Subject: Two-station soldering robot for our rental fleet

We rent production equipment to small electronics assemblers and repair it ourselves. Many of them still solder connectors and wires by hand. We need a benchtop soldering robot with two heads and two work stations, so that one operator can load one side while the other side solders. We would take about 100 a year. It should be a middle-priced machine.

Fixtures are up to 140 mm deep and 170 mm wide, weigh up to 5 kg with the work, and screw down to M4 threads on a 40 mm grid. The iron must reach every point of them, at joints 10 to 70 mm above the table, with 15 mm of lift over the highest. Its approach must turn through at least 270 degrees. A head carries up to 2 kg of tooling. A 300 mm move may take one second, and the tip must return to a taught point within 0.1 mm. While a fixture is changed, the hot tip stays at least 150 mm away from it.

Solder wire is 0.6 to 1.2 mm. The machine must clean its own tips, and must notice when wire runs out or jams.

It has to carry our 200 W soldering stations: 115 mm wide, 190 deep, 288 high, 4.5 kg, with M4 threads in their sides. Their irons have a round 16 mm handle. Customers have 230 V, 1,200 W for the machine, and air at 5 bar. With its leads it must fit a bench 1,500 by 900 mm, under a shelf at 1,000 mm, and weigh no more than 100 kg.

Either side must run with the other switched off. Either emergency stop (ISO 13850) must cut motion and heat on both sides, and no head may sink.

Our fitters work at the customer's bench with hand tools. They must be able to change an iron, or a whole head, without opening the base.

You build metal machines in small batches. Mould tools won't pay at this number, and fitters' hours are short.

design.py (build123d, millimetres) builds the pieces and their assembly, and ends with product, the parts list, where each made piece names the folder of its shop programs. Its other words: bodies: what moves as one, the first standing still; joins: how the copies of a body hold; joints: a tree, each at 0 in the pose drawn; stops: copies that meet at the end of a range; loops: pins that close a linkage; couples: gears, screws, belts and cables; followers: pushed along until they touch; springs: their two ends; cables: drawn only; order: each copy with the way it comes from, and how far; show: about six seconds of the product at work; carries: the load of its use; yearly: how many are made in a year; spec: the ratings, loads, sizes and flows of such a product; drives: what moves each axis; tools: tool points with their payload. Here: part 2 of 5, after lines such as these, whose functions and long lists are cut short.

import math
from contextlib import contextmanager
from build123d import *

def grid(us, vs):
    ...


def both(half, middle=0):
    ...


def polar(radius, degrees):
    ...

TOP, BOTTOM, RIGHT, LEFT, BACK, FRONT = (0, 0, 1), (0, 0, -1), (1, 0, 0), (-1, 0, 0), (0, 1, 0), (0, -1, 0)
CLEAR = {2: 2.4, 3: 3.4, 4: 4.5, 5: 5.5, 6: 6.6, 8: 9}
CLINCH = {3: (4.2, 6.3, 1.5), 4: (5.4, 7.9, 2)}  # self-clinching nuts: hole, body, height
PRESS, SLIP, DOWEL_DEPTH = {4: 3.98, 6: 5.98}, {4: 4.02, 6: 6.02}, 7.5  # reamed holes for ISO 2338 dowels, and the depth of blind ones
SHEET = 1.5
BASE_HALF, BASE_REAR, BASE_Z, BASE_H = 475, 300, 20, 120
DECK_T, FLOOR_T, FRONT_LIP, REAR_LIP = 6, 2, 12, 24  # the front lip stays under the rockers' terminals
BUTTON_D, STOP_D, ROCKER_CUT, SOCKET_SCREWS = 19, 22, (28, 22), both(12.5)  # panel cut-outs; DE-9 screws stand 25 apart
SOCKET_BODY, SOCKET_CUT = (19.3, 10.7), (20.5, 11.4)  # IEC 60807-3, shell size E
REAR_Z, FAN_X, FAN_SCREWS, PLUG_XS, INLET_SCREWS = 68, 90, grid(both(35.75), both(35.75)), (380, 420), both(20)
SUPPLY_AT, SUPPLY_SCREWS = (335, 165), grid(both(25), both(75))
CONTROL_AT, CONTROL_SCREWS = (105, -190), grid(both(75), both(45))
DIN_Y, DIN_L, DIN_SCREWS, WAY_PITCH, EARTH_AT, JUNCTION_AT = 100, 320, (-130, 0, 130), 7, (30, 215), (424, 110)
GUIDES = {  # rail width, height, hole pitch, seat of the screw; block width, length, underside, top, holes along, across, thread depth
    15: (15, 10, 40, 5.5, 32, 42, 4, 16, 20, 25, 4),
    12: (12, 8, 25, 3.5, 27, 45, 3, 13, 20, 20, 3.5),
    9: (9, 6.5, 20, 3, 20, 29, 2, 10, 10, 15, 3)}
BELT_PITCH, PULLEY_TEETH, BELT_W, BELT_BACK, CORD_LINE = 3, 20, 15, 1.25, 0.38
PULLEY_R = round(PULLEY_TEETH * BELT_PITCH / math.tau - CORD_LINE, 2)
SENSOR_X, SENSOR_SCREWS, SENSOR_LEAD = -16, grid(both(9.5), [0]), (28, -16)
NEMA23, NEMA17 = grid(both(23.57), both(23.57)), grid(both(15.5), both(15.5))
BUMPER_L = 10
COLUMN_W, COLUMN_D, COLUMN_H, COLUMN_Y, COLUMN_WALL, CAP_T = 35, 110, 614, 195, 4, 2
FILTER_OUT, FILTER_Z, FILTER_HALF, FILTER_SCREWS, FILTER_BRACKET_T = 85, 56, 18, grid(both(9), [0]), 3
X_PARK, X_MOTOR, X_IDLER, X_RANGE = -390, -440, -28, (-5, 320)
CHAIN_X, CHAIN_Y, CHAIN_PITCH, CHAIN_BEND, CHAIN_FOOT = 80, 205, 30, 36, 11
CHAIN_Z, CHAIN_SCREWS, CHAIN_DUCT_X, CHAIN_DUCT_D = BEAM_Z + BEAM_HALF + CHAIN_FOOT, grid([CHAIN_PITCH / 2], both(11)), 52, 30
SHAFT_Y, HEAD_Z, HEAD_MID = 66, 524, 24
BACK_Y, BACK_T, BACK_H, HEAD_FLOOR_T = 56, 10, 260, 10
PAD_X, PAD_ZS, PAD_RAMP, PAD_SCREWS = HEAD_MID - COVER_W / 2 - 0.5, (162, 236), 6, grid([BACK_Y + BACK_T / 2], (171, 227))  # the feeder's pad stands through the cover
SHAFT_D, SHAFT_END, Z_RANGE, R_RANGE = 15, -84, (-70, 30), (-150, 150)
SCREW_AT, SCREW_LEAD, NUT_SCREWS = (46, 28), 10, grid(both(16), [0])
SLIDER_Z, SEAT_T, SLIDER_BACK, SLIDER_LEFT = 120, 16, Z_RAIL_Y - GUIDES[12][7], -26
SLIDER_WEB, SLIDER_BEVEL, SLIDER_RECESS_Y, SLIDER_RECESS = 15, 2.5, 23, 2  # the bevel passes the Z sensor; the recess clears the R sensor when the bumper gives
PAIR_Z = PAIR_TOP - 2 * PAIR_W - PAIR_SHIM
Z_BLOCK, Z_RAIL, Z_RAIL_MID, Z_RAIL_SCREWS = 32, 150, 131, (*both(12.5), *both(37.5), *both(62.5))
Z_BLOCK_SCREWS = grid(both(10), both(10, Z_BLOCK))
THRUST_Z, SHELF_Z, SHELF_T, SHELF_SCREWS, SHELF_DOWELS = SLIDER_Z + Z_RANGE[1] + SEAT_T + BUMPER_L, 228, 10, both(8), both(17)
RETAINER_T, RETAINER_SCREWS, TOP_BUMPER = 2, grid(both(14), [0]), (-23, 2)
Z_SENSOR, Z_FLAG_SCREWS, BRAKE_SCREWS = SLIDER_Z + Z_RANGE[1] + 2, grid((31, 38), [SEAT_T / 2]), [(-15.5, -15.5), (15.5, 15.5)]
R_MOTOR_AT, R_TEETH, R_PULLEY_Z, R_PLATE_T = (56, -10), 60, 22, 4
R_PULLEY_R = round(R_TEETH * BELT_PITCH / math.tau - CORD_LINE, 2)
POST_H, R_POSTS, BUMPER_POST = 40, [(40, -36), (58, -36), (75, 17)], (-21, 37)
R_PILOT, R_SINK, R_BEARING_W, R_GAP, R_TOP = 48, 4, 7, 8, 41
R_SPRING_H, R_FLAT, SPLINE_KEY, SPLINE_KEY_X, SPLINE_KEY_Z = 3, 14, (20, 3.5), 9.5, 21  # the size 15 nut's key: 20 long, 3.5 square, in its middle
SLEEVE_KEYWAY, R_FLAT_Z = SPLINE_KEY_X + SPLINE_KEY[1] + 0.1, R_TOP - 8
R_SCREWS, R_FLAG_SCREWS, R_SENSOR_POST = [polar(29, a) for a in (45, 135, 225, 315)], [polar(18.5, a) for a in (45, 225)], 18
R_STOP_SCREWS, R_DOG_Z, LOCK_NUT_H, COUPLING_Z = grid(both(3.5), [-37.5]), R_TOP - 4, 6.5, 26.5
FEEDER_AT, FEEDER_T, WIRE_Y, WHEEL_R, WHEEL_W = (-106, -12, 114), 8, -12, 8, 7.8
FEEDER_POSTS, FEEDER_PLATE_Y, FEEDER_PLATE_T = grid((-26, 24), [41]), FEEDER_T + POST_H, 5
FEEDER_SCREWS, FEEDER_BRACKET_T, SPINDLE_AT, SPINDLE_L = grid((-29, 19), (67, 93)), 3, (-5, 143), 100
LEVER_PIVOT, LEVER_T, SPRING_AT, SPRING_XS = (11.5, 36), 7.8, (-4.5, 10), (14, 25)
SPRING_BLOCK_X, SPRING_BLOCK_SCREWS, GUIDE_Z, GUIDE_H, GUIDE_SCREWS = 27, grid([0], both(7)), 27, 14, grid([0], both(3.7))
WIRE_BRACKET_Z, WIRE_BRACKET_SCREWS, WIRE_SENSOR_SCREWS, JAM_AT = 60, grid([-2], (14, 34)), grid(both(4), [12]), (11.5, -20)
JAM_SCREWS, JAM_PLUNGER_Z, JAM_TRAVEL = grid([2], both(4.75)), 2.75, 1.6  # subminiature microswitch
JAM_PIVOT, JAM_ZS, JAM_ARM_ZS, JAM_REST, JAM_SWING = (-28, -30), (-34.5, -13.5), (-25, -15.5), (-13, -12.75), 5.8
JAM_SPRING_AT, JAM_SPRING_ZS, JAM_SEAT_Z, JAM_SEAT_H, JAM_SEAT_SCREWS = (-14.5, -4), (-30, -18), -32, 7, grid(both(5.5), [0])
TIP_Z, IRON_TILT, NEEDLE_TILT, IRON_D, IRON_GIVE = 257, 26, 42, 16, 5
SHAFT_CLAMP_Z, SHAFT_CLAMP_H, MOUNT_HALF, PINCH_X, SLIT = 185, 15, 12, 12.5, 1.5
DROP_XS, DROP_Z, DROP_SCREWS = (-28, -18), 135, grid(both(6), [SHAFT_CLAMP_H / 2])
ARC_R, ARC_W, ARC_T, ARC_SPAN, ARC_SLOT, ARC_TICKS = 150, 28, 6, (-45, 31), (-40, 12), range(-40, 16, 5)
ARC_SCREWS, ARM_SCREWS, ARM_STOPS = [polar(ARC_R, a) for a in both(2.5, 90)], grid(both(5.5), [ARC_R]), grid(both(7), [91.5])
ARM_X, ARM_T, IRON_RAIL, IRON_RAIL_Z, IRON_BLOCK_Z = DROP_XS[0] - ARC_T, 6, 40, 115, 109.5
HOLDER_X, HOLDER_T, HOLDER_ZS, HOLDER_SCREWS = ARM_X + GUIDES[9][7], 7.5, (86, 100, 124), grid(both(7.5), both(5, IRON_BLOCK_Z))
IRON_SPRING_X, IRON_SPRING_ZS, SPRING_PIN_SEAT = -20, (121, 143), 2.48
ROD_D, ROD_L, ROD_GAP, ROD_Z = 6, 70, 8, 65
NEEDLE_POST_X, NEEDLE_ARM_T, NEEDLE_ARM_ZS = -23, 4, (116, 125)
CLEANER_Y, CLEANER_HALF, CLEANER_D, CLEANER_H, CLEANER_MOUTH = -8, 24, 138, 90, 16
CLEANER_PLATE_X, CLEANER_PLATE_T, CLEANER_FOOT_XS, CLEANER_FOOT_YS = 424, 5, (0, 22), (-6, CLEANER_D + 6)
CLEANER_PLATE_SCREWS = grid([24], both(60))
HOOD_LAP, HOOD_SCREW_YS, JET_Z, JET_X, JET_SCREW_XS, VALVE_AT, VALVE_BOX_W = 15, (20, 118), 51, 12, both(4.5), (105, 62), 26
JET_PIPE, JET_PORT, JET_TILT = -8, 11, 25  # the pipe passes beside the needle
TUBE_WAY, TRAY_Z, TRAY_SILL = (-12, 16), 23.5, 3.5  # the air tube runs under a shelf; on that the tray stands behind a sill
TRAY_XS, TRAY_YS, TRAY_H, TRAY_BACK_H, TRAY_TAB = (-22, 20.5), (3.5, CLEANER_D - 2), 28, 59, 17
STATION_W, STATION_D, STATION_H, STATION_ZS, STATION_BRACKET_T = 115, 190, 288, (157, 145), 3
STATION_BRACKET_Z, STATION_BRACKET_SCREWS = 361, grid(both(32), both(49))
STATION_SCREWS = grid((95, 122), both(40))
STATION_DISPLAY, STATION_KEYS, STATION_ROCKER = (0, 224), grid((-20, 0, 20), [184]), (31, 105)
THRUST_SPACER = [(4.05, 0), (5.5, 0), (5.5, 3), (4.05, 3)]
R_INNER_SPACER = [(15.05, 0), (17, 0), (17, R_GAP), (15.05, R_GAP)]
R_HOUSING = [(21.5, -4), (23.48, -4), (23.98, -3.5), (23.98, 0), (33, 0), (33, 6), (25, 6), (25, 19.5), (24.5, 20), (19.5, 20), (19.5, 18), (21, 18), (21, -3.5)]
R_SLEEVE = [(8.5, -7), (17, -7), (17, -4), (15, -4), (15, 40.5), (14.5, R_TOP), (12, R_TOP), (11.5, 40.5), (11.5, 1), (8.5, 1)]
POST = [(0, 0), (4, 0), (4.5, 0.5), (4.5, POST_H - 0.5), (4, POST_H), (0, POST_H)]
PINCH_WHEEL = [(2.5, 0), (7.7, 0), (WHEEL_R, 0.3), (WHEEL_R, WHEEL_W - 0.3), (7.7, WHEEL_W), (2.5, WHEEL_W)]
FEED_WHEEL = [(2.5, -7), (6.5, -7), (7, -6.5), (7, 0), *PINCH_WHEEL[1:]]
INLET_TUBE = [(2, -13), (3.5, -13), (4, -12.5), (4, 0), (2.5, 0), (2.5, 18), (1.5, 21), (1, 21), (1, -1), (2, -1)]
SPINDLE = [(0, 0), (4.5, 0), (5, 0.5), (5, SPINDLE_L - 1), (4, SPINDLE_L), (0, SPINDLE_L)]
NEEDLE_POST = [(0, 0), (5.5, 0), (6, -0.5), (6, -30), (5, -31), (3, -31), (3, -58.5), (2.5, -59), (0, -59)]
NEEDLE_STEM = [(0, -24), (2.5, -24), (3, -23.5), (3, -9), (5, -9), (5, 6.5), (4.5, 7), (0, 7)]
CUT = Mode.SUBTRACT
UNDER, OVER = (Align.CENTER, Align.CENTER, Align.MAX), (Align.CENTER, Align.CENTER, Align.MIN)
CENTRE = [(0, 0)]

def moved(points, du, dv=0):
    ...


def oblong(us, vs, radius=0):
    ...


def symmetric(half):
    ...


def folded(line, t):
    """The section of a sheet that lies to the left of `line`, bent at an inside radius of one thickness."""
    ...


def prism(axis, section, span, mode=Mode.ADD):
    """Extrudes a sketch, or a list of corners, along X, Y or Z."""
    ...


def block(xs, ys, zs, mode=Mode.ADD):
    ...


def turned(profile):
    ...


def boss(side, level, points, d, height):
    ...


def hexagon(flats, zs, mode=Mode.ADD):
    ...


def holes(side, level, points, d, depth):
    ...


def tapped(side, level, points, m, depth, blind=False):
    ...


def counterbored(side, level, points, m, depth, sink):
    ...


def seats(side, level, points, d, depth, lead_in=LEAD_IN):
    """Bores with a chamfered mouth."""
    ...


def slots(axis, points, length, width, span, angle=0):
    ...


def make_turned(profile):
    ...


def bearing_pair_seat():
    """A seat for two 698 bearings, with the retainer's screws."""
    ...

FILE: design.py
def make_z_slider():
    with BuildPart() as part:
        prism("Z", [(-18, -16, 5), (19, -16, 5), (19, 13, 7), (68, 13, 2), (68, SLIDER_BACK, 2),
                    (-SLIDER_WEB, SLIDER_BACK), (SLIDER_LEFT, SLIDER_BACK - SLIDER_BEVEL), (SLIDER_LEFT, 25)], (0, SEAT_T))
        block(both(SLIDER_WEB), (SLIDER_BACK - 9, SLIDER_BACK), (SEAT_T, Z_BLOCK + 15))
        prism("Z", oblong(both(SLIDER_WEB), (SLIDER_RECESS_Y, BACK_Y), 6.5), (0, SLIDER_RECESS), CUT)
        bearing_pair_seat()
        seats(BOTTOM, 0, [SCREW_AT], 24.2, SEAT_T)
        tapped(BOTTOM, 0, moved(NUT_SCREWS, *SCREW_AT), 4, 10, blind=True)
        holes(BACK, SLIDER_BACK, Z_BLOCK_SCREWS, CLEAR[3], 9)
        tapped(LEFT, SLIDER_LEFT, Z_FLAG_SCREWS, 3, 7, blind=True)
    return part.part


def make_thrust_block():
    back = BACK_Y - SCREW_AT[1]
    with BuildPart() as part:
        prism("Z", [(-29, -15, 3), (22, -15, 3), (22, back), (-29, back)], (0, SEAT_T))
        bearing_pair_seat()
        tapped(TOP, SEAT_T, [TOP_BUMPER], 4, SEAT_T)
        tapped(BACK, back, grid(SHELF_SCREWS, [SEAT_T / 2]), 4, 8, blind=True)
        holes(BACK, back, grid(SHELF_DOWELS, [SEAT_T / 2]), SLIP[4], DOWEL_DEPTH)
    return part.part


def make_z_motor_shelf():  # NEMA 17 face
    back = BACK_Y - SCREW_AT[1]
    with BuildPart() as part:
        prism("Z", symmetric([(22, -22, 3), (22, back)]), (0, SHELF_T))
        seats(TOP, SHELF_T, CENTRE, 22.1, SHELF_T)
        holes(TOP, SHELF_T, NEMA17, CLEAR[3], SHELF_T)
        tapped(BACK, back, grid(SHELF_SCREWS, [SHELF_T / 2]), 4, 8, blind=True)
        holes(BACK, back, grid(SHELF_DOWELS, [SHELF_T / 2]), SLIP[4], DOWEL_DEPTH)
    return part.part


def make_bearing_retainer():
    with BuildPart() as part:
        with BuildSketch():
            RectangleRounded(37, 25, 8)
            Circle(8.25, mode=CUT)
        extrude(amount=RETAINER_T)
        holes(TOP, RETAINER_T, RETAINER_SCREWS, CLEAR[3], RETAINER_T)
    return part.part


def make_thrust_spacer():
    return make_turned(THRUST_SPACER)


def make_z_flag():
    with BuildPart() as part:
        prism("X", oblong((26, BACK_Y - 6.5), (-2, SEAT_T - 2), 1), (-1, 0))
        holes(RIGHT, 0, Z_FLAG_SCREWS, CLEAR[3], 1)
    return part.part


def make_r_housing():
    with BuildPart() as part:
        turned(R_HOUSING)
        tapped(TOP, 6, R_SCREWS, 4, 6)
    return part.part


def make_r_sleeve():
    with BuildPart() as part:
        turned(R_SLEEVE)
        block((0, SLEEVE_KEYWAY), both(SPLINE_KEY[1] / 2), (R_SLEEVE[0][1], R_TOP), CUT)
        block((-16, -R_FLAT), both(8), (R_FLAT_Z, R_TOP), CUT)  # flat for the pulley's set screw
    return part.part


def make_r_inner_spacer():
    return make_turned(R_INNER_SPACER)


def make_r_flag():  # also keeps the spline nut in its sleeve
    """A half disc: it darkens the sensor at every angle over 0 and at none under, so the way home is always known."""
    with BuildPart() as part:
        with BuildSketch():
            Circle(31.5)
            Rectangle(40, 80, align=(Align.MAX, Align.CENTER), mode=CUT)
            Circle(23)
            Circle(9, mode=CUT)
        extrude(amount=1)
        holes(TOP, 1, R_FLAG_SCREWS, CLEAR[3], 1)
    return part.part


def make_r_stop():  # a screw's head on the pulley meets its nose at 156 degrees each way, before lead and tube wind up
    with BuildPart() as part:
        prism("X", [(-41.5, 0), (-33.5, 0), (-33.5, 34, 3.5), (-22.6, 34), (-22.6, 40), (-41.5, 40, 2)], both(7))
        tapped(BOTTOM, 0, R_STOP_SCREWS, 3, 8, blind=True)
    return part.part


def make_r_motor_plate():  # NEMA 17 face
    with BuildPart() as part:
        prism("Z", [(-23, -31.5, 2), (15, -31.5, 2), (26, -20, 2), (26, 33, 2), (12, 33, 2), (12, 21, 3), (-21, 21, 2)], (0, R_PLATE_T))
        seats(TOP, R_PLATE_T, CENTRE, 22.1, R_PLATE_T)
        holes(TOP, R_PLATE_T, NEMA17, CLEAR[3], R_PLATE_T)
        slots("Z", moved(R_POSTS, -R_MOTOR_AT[0], -R_MOTOR_AT[1]), 7.5, CLEAR[4], (0, R_PLATE_T))
    return part.part


def make_post():
    with BuildPart() as part:
        turned(POST)
        tapped(TOP, POST_H, CENTRE, 4, 10, blind=True)
        tapped(BOTTOM, 0, CENTRE, 4, 10, blind=True)
    return part.part


# ---------------------------------------------------------------- feeder

FEEDER_REACH = PAD_X - FEEDER_AT[0]
FEEDER_MOUNT = moved(PAD_SCREWS, -FEEDER_AT[1], -FEEDER_AT[2])


def make_feeder_bracket():
    t, face = FEEDER_BRACKET_T, FEEDER_PLATE_Y + FEEDER_PLATE_T
    with BuildPart() as part:
        prism("Z", folded([(-35, 0), (FEEDER_REACH, 0), (FEEDER_REACH, 27)], t), (48, 143))
        prism("Y", oblong((-45, 50), (129, 153), 2), (0, t), CUT)
        prism("Y", oblong((-45, 50), (38, 58), 2), (0, t), CUT)
        tapped(FRONT, 0, FEEDER_SCREWS, 3, t)
        holes(RIGHT, FEEDER_REACH, moved(FEEDER_MOUNT, -face), CLEAR[4], t)
    return part.part


def make_feeder_plate():
    t = FEEDER_PLATE_T
    with BuildPart() as part:
        prism("Y", [(-36, 32, 3), (32, 32, 3), (32, 50, 3), (26, 56, 3), (26, 171, 22), (-36, 171, 22)], (0, t))
        holes(FRONT, 0, FEEDER_POSTS + [SPINDLE_AT], CLEAR[4], t)
        holes(FRONT, 0, FEEDER_SCREWS + moved([polar(12, a) for a in (90, 210, 330)], *SPINDLE_AT), CLEAR[3], t)
        tapped(FRONT, 0, moved(WIRE_BRACKET_SCREWS, 0, WIRE_BRACKET_Z), 3, t)
    return part.part


def feeder_rear_screws():
    return moved(GUIDE_SCREWS, 0, GUIDE_Z) + moved(SPRING_BLOCK_SCREWS, SPRING_BLOCK_X, SPRING_AT[1]) + moved(JAM_SEAT_SCREWS, JAM_SPRING_AT[0], JAM_SEAT_Z)


def make_feeder_body():
    with BuildPart() as part:
        prism("Y", [(-33, -37, 2), (32, -37, 2), (32, 48, 4), (-33, 48, 6)], (0, FEEDER_T))
        seats(BACK, FEEDER_T, [(-WHEEL_R, 0)], 22.1, 2.5)  # NEMA 17 face
        holes(BACK, FEEDER_T, [(-WHEEL_R, 0)], 7, FEEDER_T)
        counterbored(FRONT, 0, moved(NEMA17, -WHEEL_R), 3, FEEDER_T, 3.5)
        counterbored(BACK, FEEDER_T, feeder_rear_screws(), 3, FEEDER_T, 4)
        holes(FRONT, 0, FEEDER_POSTS, CLEAR[4], FEEDER_T)
        tapped(FRONT, 0, [LEVER_PIVOT, JAM_PIVOT], 4, FEEDER_T)
        tapped(FRONT, 0, [JAM_REST], 3, FEEDER_T)
        tapped(FRONT, 0, moved(JAM_SCREWS, *JAM_AT), 2, FEEDER_T)
    return part.part


def make_pinch_lever():
    tail = [(16, 45, 8), (19, 54, 8), (19, 74, 2.5), (13, 74, 2.5), (13, 54, 8)]  # a thumb on it opens the wheels for threading
    with BuildPart() as part:
        prism("Y", [(3.5, -5, 3), (16, -5, 3), *tail, (7, 41, 4), (7, 12, 8), (3.5, 5, 3)], (-LEVER_T, 0))
        holes(FRONT, -LEVER_T, [LEVER_PIVOT], 5, LEVER_T)
        tapped(FRONT, -LEVER_T, [(WHEEL_R, 0)], 4, LEVER_T)
        holes(RIGHT, 16, [SPRING_AT], 4.5, 16 - SPRING_XS[0])
    return part.part


def make_spring_block():
    with BuildPart() as part:
        block(both(5), (-10, 0), both(11))
        tapped(RIGHT, 5, [(SPRING_AT[0], 0)], 5, 10)
        tapped(BACK, 0, SPRING_BLOCK_SCREWS, 3, 10)
    return part.part


def make_pinch_spring():
    return make_turned(oblong((1.3, 2), (0, SPRING_XS[1] - SPRING_XS[0])))


def make_guide_holder():
    with BuildPart() as part:
        block(both(5), (-19, 0), both(GUIDE_H / 2))
        holes(TOP, GUIDE_H / 2, [(0, WIRE_Y)], 5.1, GUIDE_H)
        tapped(BACK, 0, GUIDE_SCREWS, 3, 5.5, blind=True)
        tapped(FRONT, -19, CENTRE, 3, 19 + WIRE_Y)
    return part.part


def make_inlet_tube():
    return make_turned(INLET_TUBE)


def make_jam_lever():
    """The outlet guide. A blocked wire pulls on the feed tube and tips the guide against the jam switch. Its spring is set to 8 N (5 to 12 by the screw); the tube's bending counts for 2.3 N at most."""
    (low, high), (under, over), (left, right) = JAM_ZS, JAM_ARM_ZS, both(4.5, JAM_PIVOT[0])
    with BuildPart() as part:
        block(both(5), (WIRE_Y - 5, 0), JAM_ZS)
        prism("Y", [(left, low, 4), (right, low, 4), (right, under, 2.5), (-5, under, 2.5), (-5, low), (0, low), (0, high), (-5, high),
                    (-9, over, 2.5), (-20, over, 4), (left, under, 4)], (-LEVER_T, 0))
        holes(FRONT, -LEVER_T, [JAM_PIVOT], 5, LEVER_T)
        holes(BOTTOM, under, [JAM_SPRING_AT], 4.8, JAM_SPRING_ZS[1] - under)
        seats(TOP, high, [(0, WIRE_Y)], 1.8, high - low, lead_in=1.5)
        tapped(BOTTOM, low, [(0, WIRE_Y)], 5, 6.5, blind=True)
    return part.part


def make_jam_seat():
    with BuildPart() as part:
        block(both(8.5), (2 * JAM_SPRING_AT[1], 0), both(JAM_SEAT_H / 2))
        tapped(TOP, JAM_SEAT_H / 2, [(0, JAM_SPRING_AT[1])], 5, JAM_SEAT_H)
        tapped(BACK, 0, JAM_SEAT_SCREWS, 3, -2 * JAM_SPRING_AT[1])
    return part.part


def make_jam_spring():
    return make_turned(oblong((1.4, 2), (0, JAM_SPRING_ZS[1] - JAM_SPRING_ZS[0])))


def make_feed_wheel():  # the rim is knurled
    with BuildPart() as part:
        turned(FEED_WHEEL)
        tapped(RIGHT, 7, [(0, -3.5)], 3, 7)
    return part.part


def make_pinch_wheel():  # the rim is knurled
    return make_turned(PINCH_WHEEL)


def make_spool_spindle():
    with BuildPart() as part:
        turned(SPINDLE)
        tapped(BOTTOM, 0, CENTRE, 4, 10, blind=True)
        tapped(TOP, SPINDLE_L, CENTRE, 4, 10, blind=True)
    return part.part


def make_wire_bracket():
    wire = WIRE_Y - FEEDER_PLATE_Y
    with BuildPart() as part:
        prism("X", folded([(wire - 9, 0), (0, 0), (0, 50), (-16, 50)], SHEET), (-13, 9))
        holes(BACK, 0, WIRE_BRACKET_SCREWS, CLEAR[3], SHEET)
        holes(TOP, 50, [(0, -10)], 4.5, SHEET)
        holes(BOTTOM, 0, [(0, wire)], 4.5, SHEET)
        holes(BOTTOM, 0, moved(WIRE_SENSOR_SCREWS, 0, wire), CLINCH[3][0], SHEET)
    return part.part


# ---------------------------------------------------------------- iron mount


def pinch(bore, zs):
    """A bore with a slit, drawn shut by an M4 screw."""
    seats(TOP, zs[1], CENTRE, bore, zs[1] - zs[0])
    block((0, 20), both(SLIT / 2), zs, CUT)
    holes(FRONT, -MOUNT_HALF, [(PINCH_X, sum(zs) / 2)], CLEAR[4], MOUNT_HALF)
    tapped(BACK, MOUNT_HALF, [(PINCH_X, sum(zs) / 2)], 4, MOUNT_HALF)


def make_shaft_clamp():
    with BuildPart() as part:
        prism("Z", [(DROP_XS[1], -MOUNT_HALF), (18, -MOUNT_HALF, 1), (18, MOUNT_HALF, 1), (DROP_XS[1], MOUNT_HALF)], (0, SHAFT_CLAMP_H))
        pinch(SHAFT_D, (0, SHAFT_CLAMP_H))
        tapped(LEFT, DROP_XS[1], DROP_SCREWS, 4, 8, blind=True)
    return part.part


def make_drop_bar():
    t = DROP_XS[1] - DROP_XS[0]
    with BuildPart() as part:
        block(both(t / 2), both(MOUNT_HALF), (0, SHAFT_CLAMP_Z + SHAFT_CLAMP_H - DROP_Z))
        counterbored(LEFT, -t / 2, moved(DROP_SCREWS, 0, SHAFT_CLAMP_Z - DROP_Z), 4, t, 4.5)
        tapped(LEFT, -t / 2, moved(ARC_SCREWS, 0, -DROP_Z), 4, t)
    return part.part


def leaned(points):
    """Points (across, along) of the tilted iron, as (y, z) from the tip."""
    return [polar(math.hypot(u, v), math.degrees(math.atan2(v, u)) - IRON_TILT) for u, v in points]


def arc_ticks():
    """Each tick of the angle scale: its angle from the upright, and its length."""
    return [(a, 6 if a % 10 == 0 else 3.5) for a in ARC_TICKS]


def make_arc_plate():
    with BuildPart() as part:
        with BuildSketch(Plane.YZ) as sketch:
            Circle(ARC_R + ARC_W / 2)
            Circle(ARC_R - ARC_W / 2, mode=CUT)
            Polygon((0, 0), polar(2 * ARC_R, 90 - ARC_SPAN[1]), polar(2 * ARC_R, 90 - ARC_SPAN[0]), align=None, mode=Mode.INTERSECT)
            fillet(sketch.vertices(), 5)
            with BuildLine(mode=Mode.PRIVATE):
                path = CenterArc((0, 0), ARC_R, 90 - ARC_SLOT[1], ARC_SLOT[1] - ARC_SLOT[0])
            SlotArc(path, 4.8, mode=CUT)
        extrude(amount=ARC_T)
        with BuildSketch(Plane.YZ):
            for angle, length in arc_ticks():
                with Locations(polar(ARC_R + ARC_W / 2 - 1 - length / 2, 90 - angle)):
                    Rectangle(length, 0.3, rotation=90 - angle)
        extrude(amount=0.3, mode=CUT)
        holes(LEFT, 0, leaned(ARM_SCREWS), CLEAR[4], ARC_T)
    return part.part


def make_iron_arm():
    with BuildPart() as part:
        prism("X", [(-MOUNT_HALF, -65, 3), (MOUNT_HALF, -65, 3), (MOUNT_HALF, 6, 3), (3, 25, 3), (-MOUNT_HALF, 25, 3)], (-ARM_T, 0))  # the cut corner swings past the column
        holes(RIGHT, 0, moved(ARM_SCREWS, 0, -ARC_R), CLEAR[4], ARM_T)
        tapped(RIGHT, 0, grid([0], both(GUIDES[9][2] / 2, IRON_RAIL_Z - ARC_R)), 3, ARM_T)
        tapped(RIGHT, 0, moved(ARM_STOPS, 0, -ARC_R), 4, ARM_T)
    return part.part


def make_spring_seat():
    axis = [(IRON_SPRING_X - DROP_XS[0], 0)]
    with BuildPart() as part:
        block((0, 14), both(10), both(10))
        tapped(LEFT, 0, moved(ARM_SCREWS, 0, -ARC_R), 4, 14)
        holes(BOTTOM, -10, axis, 4.5, 10 + IRON_SPRING_ZS[1] - ARC_R)
        holes(BOTTOM, -10, axis, SPRING_PIN_SEAT, 20)
    return part.part


def make_iron_spring():
    return make_turned(oblong((1.5, 2), (0, IRON_SPRING_ZS[1] - IRON_SPRING_ZS[0])))


def make_iron_holder():
    foot, ring, top = (z - HOLDER_ZS[0] for z in HOLDER_ZS)
    with BuildPart() as part:
        prism("Y", [(HOLDER_X, foot), (18, foot), (18, ring), (HOLDER_X + HOLDER_T, ring), (HOLDER_X + HOLDER_T, top), (HOLDER_X, top)], both(MOUNT_HALF))
        pinch(IRON_D, (foot, ring))
        holes(LEFT, HOLDER_X, moved(HOLDER_SCREWS, 0, -HOLDER_ZS[0]), CLEAR[3], HOLDER_T)
        holes(TOP, top, [(IRON_SPRING_X, 0)], 4.5, HOLDER_ZS[2] - IRON_SPRING_ZS[0])
    return part.part


def make_needle_arm():
    """It carries the needle's post on the iron's holder, so that the wire stays aimed at the tip when the iron gives."""
    (low, high), face = NEEDLE_ARM_ZS, HOLDER_X + HOLDER_T
    (front, rear), (foot, top) = both(MOUNT_HALF), both(9, IRON_BLOCK_Z)
    with BuildPart() as part:
        prism("X", [(-7, high), (-7, low), (12, low, 6), *leaned([(front, foot), (rear, foot), (rear, top)]), (12, high, 6)], (face, face + NEEDLE_ARM_T))
        block((NEEDLE_POST_X - 6, face), both(7), NEEDLE_ARM_ZS)
        holes(LEFT, face, leaned(HOLDER_SCREWS), CLEAR[3], NEEDLE_ARM_T)
        holes(TOP, high, [(NEEDLE_POST_X, 0)], CLEAR[5], high - low)
    return part.part


def make_needle_post():
    with BuildPart() as part:
        turned(NEEDLE_POST)
        tapped(TOP, 0, CENTRE, 5, 10, blind=True)
    return part.part


def make_cross_clamp():
    with BuildPart() as part:
        Box(24, 12, 12)
        holes(TOP, 6, [(-ROD_GAP / 2, 0)], ROD_D + 0.1, 12)
        holes(BACK, 6, [(ROD_GAP / 2, 0)], ROD_D + 0.1, 12)
        for side in (LEFT, RIGHT):
            tapped(side, side[0] * 12, CENTRE, 4, 12 - ROD_GAP / 2)
    return part.part


def make_clamp_rod():
    with BuildPart() as part:
        Cylinder(ROD_D / 2, ROD_L, align=OVER)
    return part.part


def make_needle_stem():
    with BuildPart() as part:
        turned(NEEDLE_STEM)
        holes(RIGHT, 5, CENTRE, 4.1, 10)
        tapped(TOP, 7, CENTRE, 3, 7)
    return part.part


# ---------------------------------------------------------------- tip cleaner


def cleaner_screw_x(side):
    """The left cleaner is screwed down on its middle, the right one by its flange."""
    return -side * X_PARK - HEAD_MID + CLEANER_FOOT_XS[side > 0]


def make_cleaner_plate():
    with BuildPart() as part:
        with BuildSketch():
            RectangleRounded(86, CLEANER_D + 26, 2)
        extrude(amount=CLEANER_PLATE_T)
        holes(BOTTOM, 0, CLEANER_PLATE_SCREWS, CLEAR[4], CLEANER_PLATE_T)
        tapped(BOTTOM, 0, moved(grid([s * cleaner_screw_x(s) for s in (-1, 1)], CLEANER_FOOT_YS), -CLEANER_PLATE_X, -CLEANER_D / 2), 4, CLEANER_PLATE_T)
    return part.part


def make_cleaner_foot():
    with BuildPart() as part:
        prism("Z", oblong((-CLEANER_HALF, CLEANER_HALF + 4), (-12, CLEANER_D + 12), 2), (0, SHEET))
        holes(TOP, SHEET, grid(CLEANER_FOOT_XS, CLEANER_FOOT_YS), CLEAR[4], SHEET)
    return part.part


def hood_screws():
    """Hood and body each give one long wall, which is screwed to the other's short flange."""
    return (LEFT, grid(HOOD_SCREW_YS, [10])), (RIGHT, grid(HOOD_SCREW_YS, [CLEANER_H - 10]))


def make_cleaner_body():
    inside, top = CLEANER_HALF - SHEET, CLEANER_H - SHEET - 1
    with BuildPart() as part:
        prism("X", folded([(0, top), (0, SHEET), (CLEANER_D, SHEET), (CLEANER_D, TRAY_Z + TRAY_SILL)], SHEET), both(inside - 0.5))
        for s in (-1, 1):
            block((s * (inside - 4), s * inside), (4, CLEANER_D - 4), (0, 4), CUT)  # bend reliefs
        prism("Y", folded([(-inside, HOOD_LAP), (-inside, SHEET), (inside, SHEET), (inside, top - 1)], SHEET), (6, CLEANER_D - 6))
        prism("Y", oblong(both(CLEANER_MOUTH), (JET_Z + 5, CLEANER_H + 5), 2), (0, SHEET), CUT)
        for side, points in hood_screws():
            holes(side, side[0] * inside, points, CLINCH[3][0], SHEET)
        holes(FRONT, 0, grid(JET_SCREW_XS, [JET_Z]), CLINCH[3][0], SHEET)
        holes(FRONT, 0, [TUBE_WAY], 7, CLEANER_D)  # the air tube runs through, under the shelf
    return part.part


def make_cleaner_hood():
    with BuildPart() as part:
        prism("Y", folded([(CLEANER_HALF, CLEANER_H - HOOD_LAP), (CLEANER_HALF, CLEANER_H), (-CLEANER_HALF, CLEANER_H), (-CLEANER_HALF, 2)], SHEET), (0, CLEANER_D))
        prism("Z", oblong(both(CLEANER_MOUTH), (-10, 110), 3), (CLEANER_H - SHEET, CLEANER_H), CUT)
        for side, points in hood_screws():
            holes(side, side[0] * CLEANER_HALF, points, CLEAR[3], SHEET)
    return part.part


def make_valve_box():
    with BuildPart() as part:
        prism("Y", folded([(0, 25), (-VALVE_BOX_W, 25), (-VALVE_BOX_W, -27), (0, -27)], SHEET), (33 - VALVE_AT[0], CLEANER_D - VALVE_AT[0]))
        holes(LEFT, -VALVE_BOX_W, CENTRE, 10.3, SHEET)
    return part.part


def make_cleaner_shelf():
    with BuildPart() as part:
        prism("Y", folded(symmetric([(18.5, 2 * SHEET), (18.5, TRAY_Z)]), SHEET), (3.5, CLEANER_D - 3.5))
    return part.part


def make_dross_tray():
    """Its tall back closes the box and takes the jet. Lifted over the sill by its tab, it draws out level to the rear."""
    (x0, x1), (y0, y1) = TRAY_XS, TRAY_YS
    with BuildPart() as part:
        prism("Y", folded([(x0, TRAY_H), (x0, 0), (x1, 0), (x1, TRAY_H)], 1), (y0 + 2.5, y1 - 2.5))
        prism("X", folded([(y0, TRAY_H), (y0, 0), (y1, 0), (y1, TRAY_BACK_H), (y1 + TRAY_TAB, TRAY_BACK_H)], 1), (x0 + 2.5, x1 - 2.5))
    return part.part


def make_jet_block():
    with BuildPart() as part:
        block((-9, JET_X + 6), (-13, 0), both(6))
        holes(TOP, 6, [(JET_X, -5)], ROD_D + 0.1, 12)
        holes(FRONT, -13, grid(JET_SCREW_XS, [0]), CLEAR[3], 13)
        tapped(FRONT, -13, [(JET_X, 0)], 4, 8)
    return part.part


# ---------------------------------------------------------------- standard parts

CAP_HEAD = {2: (3.8, 1.5), 3: (5.5, 2.5), 4: (7, 3), 5: (8.5, 4), 6: (10, 5), 8: (13, 6)}
BUTTON_HEAD = {3: (5.7, 1.65, 2), 4: (7.6, 2.2, 2.5), 5: (9.5, 2.75, 3)}
BEARINGS = {"685": (5, 11, 5, 6.9), "698": (8, 19, 6, 11.5), "6806": (30, 42, 7, 34)}  # bore, outside, width, inner ring


def make_cap_screw(m, length):
    d, key = CAP_HEAD[m]
    with BuildPart() as part:
        turned([(0, -length), (m / 2, -length), (m / 2, 0), (d / 2, 0), (d / 2, 0.9 * m), (d / 2 - 0.1 * m, m), (0, m)])
        hexagon(key, (0.45 * m, m), CUT)
    return part.part


def make_button_screw(m, length):
    d, high, key = BUTTON_HEAD[m]
    with BuildPart() as part:
        turned([(0, -length), (m / 2, -length), (m / 2, 0), (d / 2, 0), (d / 2, 0.25 * high), (0.65 * key, high), (0, high)])
        hexagon(key, (0.4 * high, high), CUT)
    return part.part


def make_sunk_screw(m, length):
    with BuildPart() as part:
        turned([(0, -length), (m / 2, -length), (m / 2, -0.62 * m), (1.12 * m, 0), (0, 0)])
        hexagon(0.6 * m, (-0.44 * m, 0), CUT)
    return part.part


def make_set_screw(m, length):
    with BuildPart() as part:
        Cylinder(m / 2, length, align=UNDER)
        hexagon(m / 2, (-2, 0), CUT)
    return part.part

def make_ring(bore, outside, height):
    return make_turned(oblong((bore / 2, outside / 2), (0, height)))


def make_nut(bore, flats, height):
    with BuildPart() as part:
        hexagon(flats, (0, height))
        holes(TOP, height, CENTRE, bore, height)
    return part.part


def make_inner_ring(size, track=0):
    bore, _, width, land = BEARINGS[size]
    groove = [(land / 2, width / 2 - track), (land / 2 - track, width / 2), (land / 2, width / 2 + track)] if track else []
    return make_turned([(bore / 2, 0), (land / 2, 0), *groove, (land / 2, width), (bore / 2, width)])


def make_outer_ring(size, track=0):
    bore, outside, width, land = BEARINGS[size]
    r, rim, shield = outside / 2, (outside - land + bore) / 2, land / 2 + 0.03
    balls = [(shield, width / 2 + track), (shield - track, width / 2), (shield, width / 2 - track)] if track else []
    return make_turned([(r, 0), (r, width), (rim, width), (rim, width - 0.3), (shield, width - 0.3), *balls, (shield, 0.3), (rim, 0.3), (rim, 0)])


def make_shoulder_screw():
    with BuildPart() as part:
        turned([(0, -6), (2, -6), (2, 0), (2.48, 0), (2.48, 8), (4.5, 8), (4.5, 11), (4, 11.5), (0, 11.5)])
        hexagon(2.5, (9, 11.5), CUT)
    return part.part


def make_thumb_screw():
    return make_turned([(0, -8), (2, -8), (2, 0), (8, 0), (8, 3), (7.5, 3.5), (0, 3.5)])


def make_stud():
    return make_turned(oblong((0, 2.5), (-16, 0)))


def make_dowel(d, length):
    r, c = d / 2, d / 10
    return make_turned([(0, 0), (r - c, 0), (r, c), (r, length - c), (r - c, length), (0, length)])


def make_station_foot():
    return make_turned([(0, -9), (6, -9), (7, 0), (0, 0)])


def make_bumper():
    return make_turned([(0, -6), (2, -6), (2, 0), (5, 0), (5, BUMPER_L, 1), (0, BUMPER_L)])


def make_foot():
    return make_turned([(0, -14), (4, -14), (4, 0), (15, 0), (13, BASE_Z - FLOOR_T, 2), (0, BASE_Z - FLOOR_T)])


def make_grommet(hole, length):
    r, bore = hole / 2 + 0.1, 0.45 * hole - 0.9
    return make_turned([(bore, -length), (r - 0.5, -length), (r, 0.5 - length), (r, 0), (r + 0.7, 0), (r + 0.7, 1), (bore, 1)])


def make_tube_grommet():  # a lip on each side of the sheet
    return make_turned([(2.1, -3), (3.2, -3), (4.1, -SHEET), (3.5, -SHEET), (3.5, 0), (4.5, 0), (4.5, 1), (2.1, 1)])


def make_clinch_nut(m):
    hole, body, high = CLINCH[m]
    return make_turned([(m / 2, -0.9), (hole / 2, -0.9), (hole / 2, 0), (body / 2, 0), (body / 2, high), (m / 2, high)])


def make_earth_stud():
    return make_turned(oblong((0, 2), (0, 10)))


def make_lock_nut():  # its brass pad and locking screw are left out
    with BuildPart() as part:
        prism("Z", oblong(both(7), both(7), 2), (0, LOCK_NUT_H))
        holes(TOP, LOCK_NUT_H, CENTRE, 8, LOCK_NUT_H)
    return part.part


def make_lead_clip():
    with BuildPart() as part:
        block((-1, 0), (-9, 5), both(5))
        boss(TOP, -5, [(-3.5, -9)], 6.8, 10)
        holes(TOP, 5, [(-3.5, -9)], 4.8, 10)
        holes(RIGHT, 0, CENTRE, 4.3, 1)
    return part.part


def make_tube_clip():
    with BuildPart() as part:
        block(both(6), both(4), (0, 6))
        holes(RIGHT, 6, [(0, 3)], 4, 12)
        block(both(6), both(1.5), (3, 6), CUT)
    return part.part


def make_sensor_post():
    with BuildPart() as part:
        hexagon(5.5, (0, R_SENSOR_POST))
        boss(BOTTOM, 0, CENTRE, 3, 6)
        holes(TOP, R_SENSOR_POST, CENTRE, 3, 8)
    return part.part


# ---------------------------------------------------------------- bought drive parts


def rail_section(size, play=0):
    half, high = GUIDES[size][0] / 2 + play, GUIDES[size][1]
    return symmetric([(half, 0), (half, high - 3.5), (half - 1, high - 2.5), (half, high - 1.5), (half, high + play)])


def make_rail(size, length):
    _, high, pitch, seat = GUIDES[size][:4]
    count = (length - 10) // pitch + 1
    points = [((k - (count - 1) / 2) * pitch, 0) for k in range(count)]
    with BuildPart() as part:
        prism("X", rail_section(size), both(length / 2))
        holes(TOP, high, points, 3.5, high)
        holes(TOP, high, points, 6, high - seat)
    return part.part


def guide_block_holes(size):
    return grid(both(GUIDES[size][8] / 2), both(GUIDES[size][9] / 2))


def make_guide_block(size):
    wide, long, under, top = GUIDES[size][4:8]
    with BuildPart() as part:
        block(both(long / 2), both(wide / 2 - 0.3), (under, top - 0.5))  # end caps and wipers
        block(both(long / 3), both(wide / 2), (under, top))
        prism("X", rail_section(size, 0.03), both(long / 2), CUT)
        holes(TOP, top, guide_block_holes(size), 3, GUIDES[size][10])
    return part.part


def make_belt_motor():
    with BuildPart() as part:
        prism("Z", oblong(both(28.2), both(28.2), 4), (-5, 0))
        prism("Z", symmetric([(18, -28.2), (18, -18, 4), (28.2, -18), (28.2, 18), (18, 18, 4), (18, 28.2)]), (-56, -5))
        boss(TOP, 0, CENTRE, 38.1, 1.6)
        holes(TOP, 0, NEMA23, 5.2, 5)
        holes(TOP, 1.6, CENTRE, 8.06, 55)
        holes(TOP, -11.95, CENTRE, 34.4, 32.1)
    return part.part


def make_belt_rotor():
    with BuildPart() as part:
        turned([(0, -52), (4, -52), (4, -44), (17, -44), (17, -12), (4, -12), (4, 24.5), (3.5, 25), (0, 25)])
        block((3.5, 4), both(4), (3, 25), CUT)
    return part.part


def make_small_motor(length, tail=False):
    with BuildPart() as part:
        prism("Z", symmetric([(17, -21), (21, -17), (21, 17), (17, 21)]), (-length, 0))
        boss(TOP, 0, CENTRE, 22, 2)
        holes(TOP, 2, CENTRE, 5.06, length + 2)
        holes(TOP, -8.95, CENTRE, 25.4, length - 17.9)
        holes(TOP, 0, NEMA17, 3, 4.5)
        if tail:
            holes(BOTTOM, -length, BRAKE_SCREWS, 3, 6)
    return part.part


def make_small_rotor(length, tail=-1):
    with BuildPart() as part:
        turned([(0, -length - tail), (2.5, -length - tail), (2.5, 9 - length), (12.5, 9 - length), (12.5, -9), (2.5, -9), (2.5, 23.5), (2, 24), (0, 24)])
        block((2, 2.5), both(3), (5, 24), CUT)
        if tail > 0:
            block((2, 2.5), both(3), (-length - tail, -length - 1), CUT)
    return part.part


def make_z_brake():
    with BuildPart() as part:
        prism("Z", symmetric([(17, -21), (21, -17), (21, 17), (17, 21)]), (-26, 0))
        holes(TOP, 0, CENTRE, 12, 20)
        holes(TOP, -2.8, CENTRE, 33, 5.4)
        counterbored(BOTTOM, -26, BRAKE_SCREWS, 3, 26, 20)
    return part.part


def make_brake_disc():
    with BuildPart() as part:
        turned(oblong((2.52, 16), (-8, -3)))
        block((2.02, 3), both(2), (-8, -3))
    return part.part


def toothed_rim(teeth, r, width):
    """The teeth of an HTD 3M pulley for a belt of that width, with both flanges."""
    boss(TOP, -0.5, CENTRE, 2 * r, width + 1)
    holes(TOP, width + 0.5, [polar(r - 0.3, 360 * (k + 0.5) / teeth) for k in range(teeth)], 1.9, width + 1)
    for z in (-1.5, width + 0.5):
        boss(TOP, z, CENTRE, round(2 * r + 4.5), 1)


def make_drive_pulley(bore, width, screw, hub):
    with BuildPart() as part:
        toothed_rim(PULLEY_TEETH, PULLEY_R, width)
        boss(BOTTOM, -1.5, CENTRE, bore + 9, hub)
        seats(BOTTOM, -1.5 - hub, CENTRE, bore + 0.02, width + hub + 3, 0.3)
        holes(RIGHT, 10, [(0, -1.5 - hub / 2)], screw, 10)
    return part.part


def make_idler():
    with BuildPart() as part:
        toothed_rim(PULLEY_TEETH, PULLEY_R, BELT_W)
        holes(TOP, BELT_W + 1.5, CENTRE, 9.6, BELT_W + 3)
        seats(TOP, BELT_W + 1.5, CENTRE, 10.99, 8.5, 0.3)
        seats(BOTTOM, -1.5, CENTRE, 10.99, 5.5, 0.3)
    return part.part


def make_r_pulley():
    top = R_TOP - R_PULLEY_Z
    with BuildPart() as part:
        toothed_rim(R_TEETH, R_PULLEY_R, 9)
        boss(BOTTOM, -1.5, CENTRE, 34, 2.5)
        boss(TOP, 10.5, CENTRE, 44, top - 10.5)
        holes(TOP, top, CENTRE, 30.02, top + 4)
        holes(LEFT, -22, [(0, top - 4)], 4, 10)
        holes(BACK, 22, [(0, top - 4)], 3, 10)
        holes(TOP, top, R_FLAG_SCREWS, 3, 7)
    return part.part


def make_belt(first, second, apart, width):  # drawn by its back, without the teeth
    """A toothed belt round pulleys of these radii at x = 0 and x = apart."""
    lean = math.degrees(math.acos((first - second) / apart))
    with BuildPart() as part:
        with BuildSketch():
            for more, mode in ((BELT_BACK, Mode.ADD), (0, CUT)):
                (a, b), (c, d) = polar(first + more, lean), polar(second + more, lean)
                with BuildLine():
                    ThreePointArc((a, b), (-first - more, 0), (a, -b))
                    Line((a, -b), (apart + c, -d))
                    ThreePointArc((apart + c, -d), (apart + second + more, 0), (apart + c, d))
                    Line((apart + c, d), (a, b))
                make_face(mode=mode)
        extrude(amount=width)
    return part.part


def make_ball_screw():
    """Its origin is the shoulder under the bearings."""
    with BuildPart() as part:
        turned([(0, -148), (5, -148), (6, -147), (6, -5), (5.5, -5), (5.5, 0), (4, 0), (4, 22), (3, 22), (3, 32.5), (2.5, 33), (0, 33)])
        block((2.5, 3), both(3), (23, 33), CUT)
    return part.part


def make_ball_nut():
    with BuildPart() as part:
        turned([(6.05, -8), (20, -8), (20, 0), (12, 0), (12, 23.5), (11.5, 24), (6.05, 24)])
        block(both(20), both(15), (-8, 24), Mode.INTERSECT)
        holes(TOP, 0, NUT_SCREWS, CLEAR[4], 8)
    return part.part


def make_coupling():
    with BuildPart() as part:
        turned([(3.01, 0), (9.5, 0), (9.5, 9), (8, 9), (8, 16), (9.5, 16), (9.5, 25), (2.51, 25), (2.51, 12), (3.01, 12)])
        holes(RIGHT, 10, grid([0], (5, 20)), 4, 10)
    return part.part


SPLINE_TRACKS = [polar(SHAFT_D / 2 + 0.3, a) for a in (90, 210, 330)]


def make_spline_shaft():
    r, seat = SHAFT_D / 2, SLIDER_Z + PAIR_Z
    with BuildPart() as part:
        turned([(0, SHAFT_END), (r - 0.5, SHAFT_END), (r, SHAFT_END + 0.5), (r, seat - 5), (5.5, seat - 5), (5.5, seat), (4, seat), (4, seat + 22), (0, seat + 22)])
        holes(BOTTOM, SHAFT_END, SPLINE_TRACKS, 2.6, seat - SHAFT_END)
    return part.part


def make_spline_nut():
    with BuildPart() as part:
        turned(oblong((SHAFT_D / 2 + 0.03, 11.5), (1, R_TOP)))
        boss(TOP, 1, SPLINE_TRACKS, 2.54, R_TOP - 1)
        slots("X", [(0, SPLINE_KEY_Z)], *SPLINE_KEY, (SPLINE_KEY_X, 12), 90)
    return part.part


def make_spline_key():
    length, side = SPLINE_KEY
    with BuildPart() as part:
        with BuildSketch():
            SlotOverall(length - 0.1, side)
        extrude(amount=side)
    return part.part


def make_chain_link(end=False):
    middle = CHAIN_PITCH / 2
    with BuildPart() as part:
        for s, side in ((-1, FRONT), (1, BACK)):
            boss(side, s * 17.1, CENTRE, 20, 1.9)
            block((0, middle), (s * 17.1, s * 19), both(10))
            boss(side, s * 15, [(CHAIN_PITCH, 0)], 20, 2)
            block((middle, CHAIN_PITCH), (s * 15, s * 17), both(10))
            block(both(4.5, middle), (s * 15, s * 19), both(10))
            boss(side, s * 17, [(CHAIN_PITCH, 0)], 6, 2)
        holes(BACK, 19, CENTRE, 6.15, 38)
        block(both(4, middle), both(19), (7.5, CHAIN_FOOT if end else 10))
        if end:
            holes(TOP, CHAIN_FOOT, CHAIN_SCREWS, CLEAR[3], 4)
        else:
            block(both(4, middle), both(19), (-10, -7.5))
    return part.part


# ---------------------------------------------------------------- bought soldering and air parts


def make_iron_handle():
    r = IRON_D / 2 - 0.01
    return make_turned([(0, 20), (2.5, 20), (2.5, 48), (6, 48), (6, 58), (r, 58), (r, 178), (6, 182), (4, 182), (3.5, 192), (0, 192)])


def make_iron_tip():
    return make_turned([(0, 0), (0.8, 0), (4, 13), (4, 22), (4.7, 22), (4.7, 42), (2.55, 42), (2.55, 20), (0, 20)])


def make_tip_nut():
    return make_turned([(4.05, 20), (5, 20), (5.6, 22), (5.6, 45), (7.5, 46), (7.5, 53), (9.5, 56), (9.5, 60), (11, 61), (11, 67), (10, 68), (8.2, 68), (8.2, 57.5), (6, 57.5), (6, 47), (4.8, 47), (4.8, 22), (4.05, 22)])


def make_needle():
    return make_turned([(0.65, -70), (0.9, -70), (0.9, -44), (2, -40), (2, 12), (3.5, 12), (3.5, 26), (2, 26), (2, 16), (0.65, 14)])


def make_wire_sensor():
    with BuildPart() as part:
        prism("Z", oblong(both(8), (-8, 17), 3), (0, 17))
        holes(TOP, 17, CENTRE, 3, 17)
        counterbored(TOP, 17, WIRE_SENSOR_SCREWS, 3, 17, 11)
    return part.part


def make_jam_switch():
    with BuildPart() as part:
        block(both(5), (-6.5, 0), both(10))
        for z in (-8, 0, 8):
            block((5, 12), (-4.5, -2), both(0.3, z))
        block((-5, JAM_TRAVEL - 1.5), (-4.8, -1.7), both(1.55, JAM_PLUNGER_Z), CUT)
        holes(BACK, 0, JAM_SCREWS, CLEAR[2], 6.5)
    return part.part


def make_jam_plunger():
    with BuildPart() as part:
        block((-6.5, -1.5), (-4.75, -1.75), both(1.5, JAM_PLUNGER_Z))
    return part.part


def make_tube_fitting():
    with BuildPart() as part:
        turned([(0.9, -5), (2.5, -5), (2.5, 0), (3.8, 0), (3.8, 13), (0.9, 13)])
        hexagon(8, (0, 7))
        holes(TOP, 13, CENTRE, 4, 12)
        seats(BOTTOM, -5, CENTRE, 1.8, 18, lead_in=1)
    return part.part


def make_air_jet():
    with BuildPart() as part:
        boss(RIGHT, JET_PIPE - 3, CENTRE, ROD_D, JET_PORT - JET_PIPE + 3)
        boss(BACK, 0, [(JET_PIPE, 0)], 3, 50)
        holes(RIGHT, JET_PORT, CENTRE, 2, JET_PORT - JET_PIPE + 1)
        holes(BACK, 50, [(JET_PIPE, 0)], 1.6, 50)
        holes(RIGHT, JET_PORT, CENTRE, 5, 5)
    return part.part


def make_air_elbow():
    with BuildPart() as part:
        boss(LEFT, 0, CENTRE, 5, 4)
        boss(RIGHT, 0, CENTRE, 10, 14)
        boss(BOTTOM, 0, [(8, 0)], 9, 17)
        holes(LEFT, -4, CENTRE, 2, 12)
        holes(BOTTOM, -17, [(8, 0)], 4, 18)
    return part.part


def make_air_valve():
    with BuildPart() as part:
        block((0, 16), (-30, 20), both(15))
        boss(LEFT, 0, CENTRE, 10, 7)
        boss(BACK, 20, grid([8], both(8)), 9, 8)
        holes(BACK, 28, grid([8], both(8)), 4, 8)
    return part.part


def make_air_filter():
    """Filter and regulator: knob, bonnet, body with two G1/8 ports, bowl and drain."""
    with BuildPart() as part:
        turned([(0, -66), (4, -66), (4, -56), (15, -56, 6), (15, 0), (17, 0), (17, 40), (13, 40), (13, 43), (16, 43), (16, 61, 10), (0, 61)])
        prism("Z", oblong(both(FILTER_HALF), both(FILTER_HALF), 4), both(14))
        holes(FRONT, -FILTER_HALF, FILTER_SCREWS, 4, 8)
        holes(RIGHT, FILTER_HALF, CENTRE, 9.7, 2 * FILTER_HALF)
    return part.part


def make_air_inlet():
    with BuildPart() as part:
        turned([(3, -7), (4.85, -7), (4.85, 0), (6.5, 0), (6.5, 18), (3, 18)])
        hexagon(14, (0, 7))
        holes(TOP, 18, CENTRE, 8, 16)
        holes(TOP, 18, CENTRE, 6, 25)
    return part.part


def make_air_splitter():
    with BuildPart() as part:
        prism("Z", oblong(both(10), both(6), 4), (0, 22))
        boss(BOTTOM, 0, CENTRE, 9.7, 7)
        holes(BOTTOM, -7, CENTRE, 6.5, 17)
        holes(TOP, 22, grid(both(4.5), [0]), 4, 18)
    return part.part


def make_station_case():
    half = STATION_W / 2
    with BuildPart() as part:
        prism("Y", oblong(both(half), (0, STATION_H), 3), (0, STATION_D))
        for y in (3, STATION_D - 3.6):  # seams of the end panels
            block(both(half), (y, y + 0.6), (0, STATION_H), CUT)
            block(both(half - 1), (y, y + 0.6), (1, STATION_H - 1))
        block(both(26.5), (0, 3), both(17.5, STATION_DISPLAY[1]), CUT)
        holes(FRONT, 0, STATION_KEYS, 11, 3)
        block(both(ROCKER_CUT[1] / 2, STATION_ROCKER[0]), (0, SHEET), both(ROCKER_CUT[0] / 2, STATION_ROCKER[1]), CUT)
        block(both(14, STATION_ROCKER[0]), (SHEET, 32), both(17, STATION_ROCKER[1]), CUT)
        holes(FRONT, 0, STATION_CORNERS, 4, 10)
        for side in (LEFT, RIGHT):
            holes(side, side[0] * half, STATION_MOUNTS, 4, 10)
        boss(BACK, STATION_D, grid([0], (50, 110, 170)), 18, 8)  # mains, iron and data sockets
    return part.part


STATION_CORNERS = grid(both(STATION_W / 2 - 6), (6, STATION_H - 6))
STATION_MOUNTS = moved(STATION_SCREWS, COLUMN_D / 2, STATION_BRACKET_Z - sum(STATION_ZS) / 2)


def make_station_display():
    with BuildPart() as part:
        block(both(26.5), (0.5, 3), both(17.5))
    return part.part


def make_station_key():
    return make_turned([(0, -3), (5.5, -3), (5.5, 3, 1.5), (0, 3)])


PENDANT = symmetric([(37, 0, 10), (37, 85, 50), (55, 122, 40), (55, 205, 24)])


def make_pendant_base():
    with BuildPart() as part:
        prism("Z", PENDANT, (0, 9))
        chamfer(part.edges().group_by(Axis.Z)[0], 3)
        block(both(11), (0, 8), (4, 9), CUT)
    return part.part


def make_pendant_top():
    with BuildPart() as part:
        prism("Z", PENDANT, (9, 24))
        fillet(part.edges().group_by(Axis.Z)[-1], 5)
        prism("Z", oblong(both(29), (12, 116), 3), (23, 24), CUT)
        prism("Z", oblong(both(38), (130, 186), 3), (22, 24), CUT)
        block(both(11), (-3, 8), (4, 16))  # 9-pin plug
        prism("Y", symmetric([(7.5, 6, 1), (9, 14, 1)]), (-3, 2), CUT)
    return part.part


def make_pendant_keypad():
    with BuildPart() as part:
        prism("Z", oblong(both(29), (12, 116), 3), (23, 23.5))
        with BuildSketch(Plane.XY.offset(23.5)):
            with Locations((0, 64)):
                with GridLocations(11.2, 12.6, 5, 8):
                    Rectangle(8.5, 9)
        extrude(amount=1.5)
    return part.part


def make_pendant_display():
    with BuildPart() as part:
        prism("Z", oblong(both(38), (130, 186), 3), (22, 23.5))
    return part.part


# ---------------------------------------------------------------- bought electrics


def make_home_sensor():
    with BuildPart() as part:
        block(both(12.5), both(6.5), (0, 3))
        for s in (-1, 1):
            block(both(3), (s * 2.5, s * 6.5), (3, 12))
        holes(TOP, 3, SENSOR_SCREWS, 3.2, 3)
    return part.part


def make_push_button():  # drawn at rest, in one
    r = BUTTON_D / 2
    with BuildPart() as part:
        turned([(0, -22), (8, -22), (8, -12), (r, -12), (r, 0), (11, 0), (11, 0.8), (9.5, 2), (7.5, 2), (7.5, 1), (7, 1), (7, 2.5, 0.6), (0, 2.5)])
        for x in both(4):
            block(both(0.3, x), both(1.4), (-28, -22))
    return part.part


def make_stop_switch():
    r = STOP_D / 2
    with BuildPart() as part:
        turned([(0, -30), (10, -30), (10, -12), (r, -12), (r, 0), (14.5, 0), (14.5, 8), (12, 11), (0, 11)])
        for x in both(5):
            block(both(0.4, x), both(2.4), (-37, -30))
    return part.part


def make_stop_knob():
    return make_turned([(0, 11), (9, 11), (9, 15), (16, 15), (16, 23, 3), (8, 25), (0, 25)])


def make_rocker_frame():
    w, h = (size / 2 for size in ROCKER_CUT)
    with BuildPart() as part:
        prism("Z", oblong(both(15.5), both(12.8), 1), (0, 2.5))
        block(both(w - 0.1), both(h - 0.1), (-18, 0))
        prism("Y", symmetric([(w - 0.1, -7), (w + 0.5, -SHEET)]), both(4))  # spring clips
        block(both(11.5), both(9), (-2, 2.5), CUT)
        for x, y in grid(both(6), both(5)):
            block(both(0.4, x), both(3.1, y), (-27, -18))
    return part.part


def make_rocker():
    with BuildPart() as part:
        prism("Y", [(-11.5, -2), (11.5, -2), (11.5, 3), (0, 3.8), (-11.5, 7)], both(9))
    return part.part


def make_socket_shell():  # DE-9
    with BuildPart() as part:
        prism("Z", oblong(both(15.4), both(6.25), 1.5), (0, 0.8))
        prism("Z", symmetric([(7.5, -4, 2), (8.9, 4, 2)]), (0.8, 6))
        prism("Z", oblong(both(SOCKET_BODY[0] / 2), both(SOCKET_BODY[1] / 2), 2.5), (-8, 0))
        prism("Z", symmetric([(7, -3.5, 1.5), (8.3, 3.5, 1.5)]), (0.8, 6), CUT)
        holes(TOP, 0.8, grid(SOCKET_SCREWS, [0]), 3.1, 0.8)
    return part.part


def make_socket_insert():
    with BuildPart() as part:
        prism("Z", symmetric([(7, -3.5, 1.5), (8.3, 3.5, 1.5)]), (0.8, 6.2))
        holes(TOP, 6.2, [(1.385 * k, -1.42 if k % 2 else 1.42) for k in range(-4, 5)], 1.1, 4)
    return part.part


def make_jack_screw():
    with BuildPart() as part:
        hexagon(4.75, (0, 5))
        boss(BOTTOM, 0, CENTRE, 3, 6)
        holes(TOP, 5, CENTRE, 2.5, 4)
    return part.part


def make_power_supply():
    with BuildPart() as part:
        block(both(57.5), both(107.5), (0, 30))
        block(both(56), (-107.5, -92), (8, 30), CUT)
        block(both(44), (-106, -93), (8, 20))  # terminal strip
        holes(TOP, 20, [(9.5 * k, -99.5) for k in range(-4, 5)], 7, 3)
        holes(TOP, 30, [(15, 50)], 56, 1)
        holes(BOTTOM, 0, SUPPLY_SCREWS, 4, 5)
    return part.part


def make_stepper_driver():  # 118 x 75.5 x 34, lying on its heat sink
    with BuildPart() as part:
        block(both(59), both(37.75), (0, 3))
        block(both(49), both(37.75), (3, 18))
        block(both(49), (-26, 37.75), (18, 34))
        for x in range(-42, 43, 12):  # air ways between the fins
            block(both(4.5, x), both(37.75), (3, 11), CUT)
        for x in both(24):  # signal and motor plugs
            block(both(18, x), (-37, -27), (18, 28))
        slots("Z", grid(both(59), [0]), 10.5, CLEAR[4], (0, 3))
    return part.part


def make_motion_controller():
    with BuildPart() as part:
        block(both(80), both(50), (0, 2))
        block(both(69), both(50), (2, 22))
        for y in both(42):
            block(both(60), both(5, y), (22, 30))
        holes(TOP, 2, CONTROL_SCREWS, CLEAR[4], 2)
    return part.part


def make_din_rail():  # EN 60715, 35 x 7.5
    with BuildPart() as part:
        prism("X", symmetric([(13.5, 0), (13.5, 6.5), (17.5, 6.5), (17.5, 7.5), (12.5, 7.5), (12.5, 1)]), both(DIN_L / 2))
        holes(TOP, 1, grid(DIN_SCREWS, [0]), CLEAR[4], 1)
    return part.part


def make_din_module(wide, deep, high):
    ways = int(wide // WAY_PITCH)
    with BuildPart() as part:
        prism("X", symmetric([(17.5, 7.5), (17.5, 6.5), (16.9, 6.5), (18, 3), (deep / 2, 3), (deep / 2, high - 15), (deep / 2 - 15, high - 15), (deep / 2 - 15, high)]), both(wide / 2))
        holes(TOP, high - 15, grid([WAY_PITCH * (k - (ways - 1) / 2) for k in range(ways)], both(deep / 2 - 7)), 4.5, 3)
    return part.part


def make_earth_lug():
    with BuildPart() as part:
        prism("Z", oblong((-5, 16), both(4.5), 4), (0, 1))
        holes(TOP, 1, CENTRE, 4.3, 1)
    return part.part


def make_fan():  # frame and rotor in one
    with BuildPart() as part:
        prism("Z", oblong(both(40), both(40), 4), (0, 25))
        holes(TOP, 25, CENTRE, 76, 25)
        boss(TOP, 1, CENTRE, 32, 22)
        with Locations((0, 0, 12)):
            with PolarLocations(26, 7):
                Box(24, 14, 1, rotation=(50, 0, 0))
        holes(TOP, 25, FAN_SCREWS, 4, 25)
    return part.part
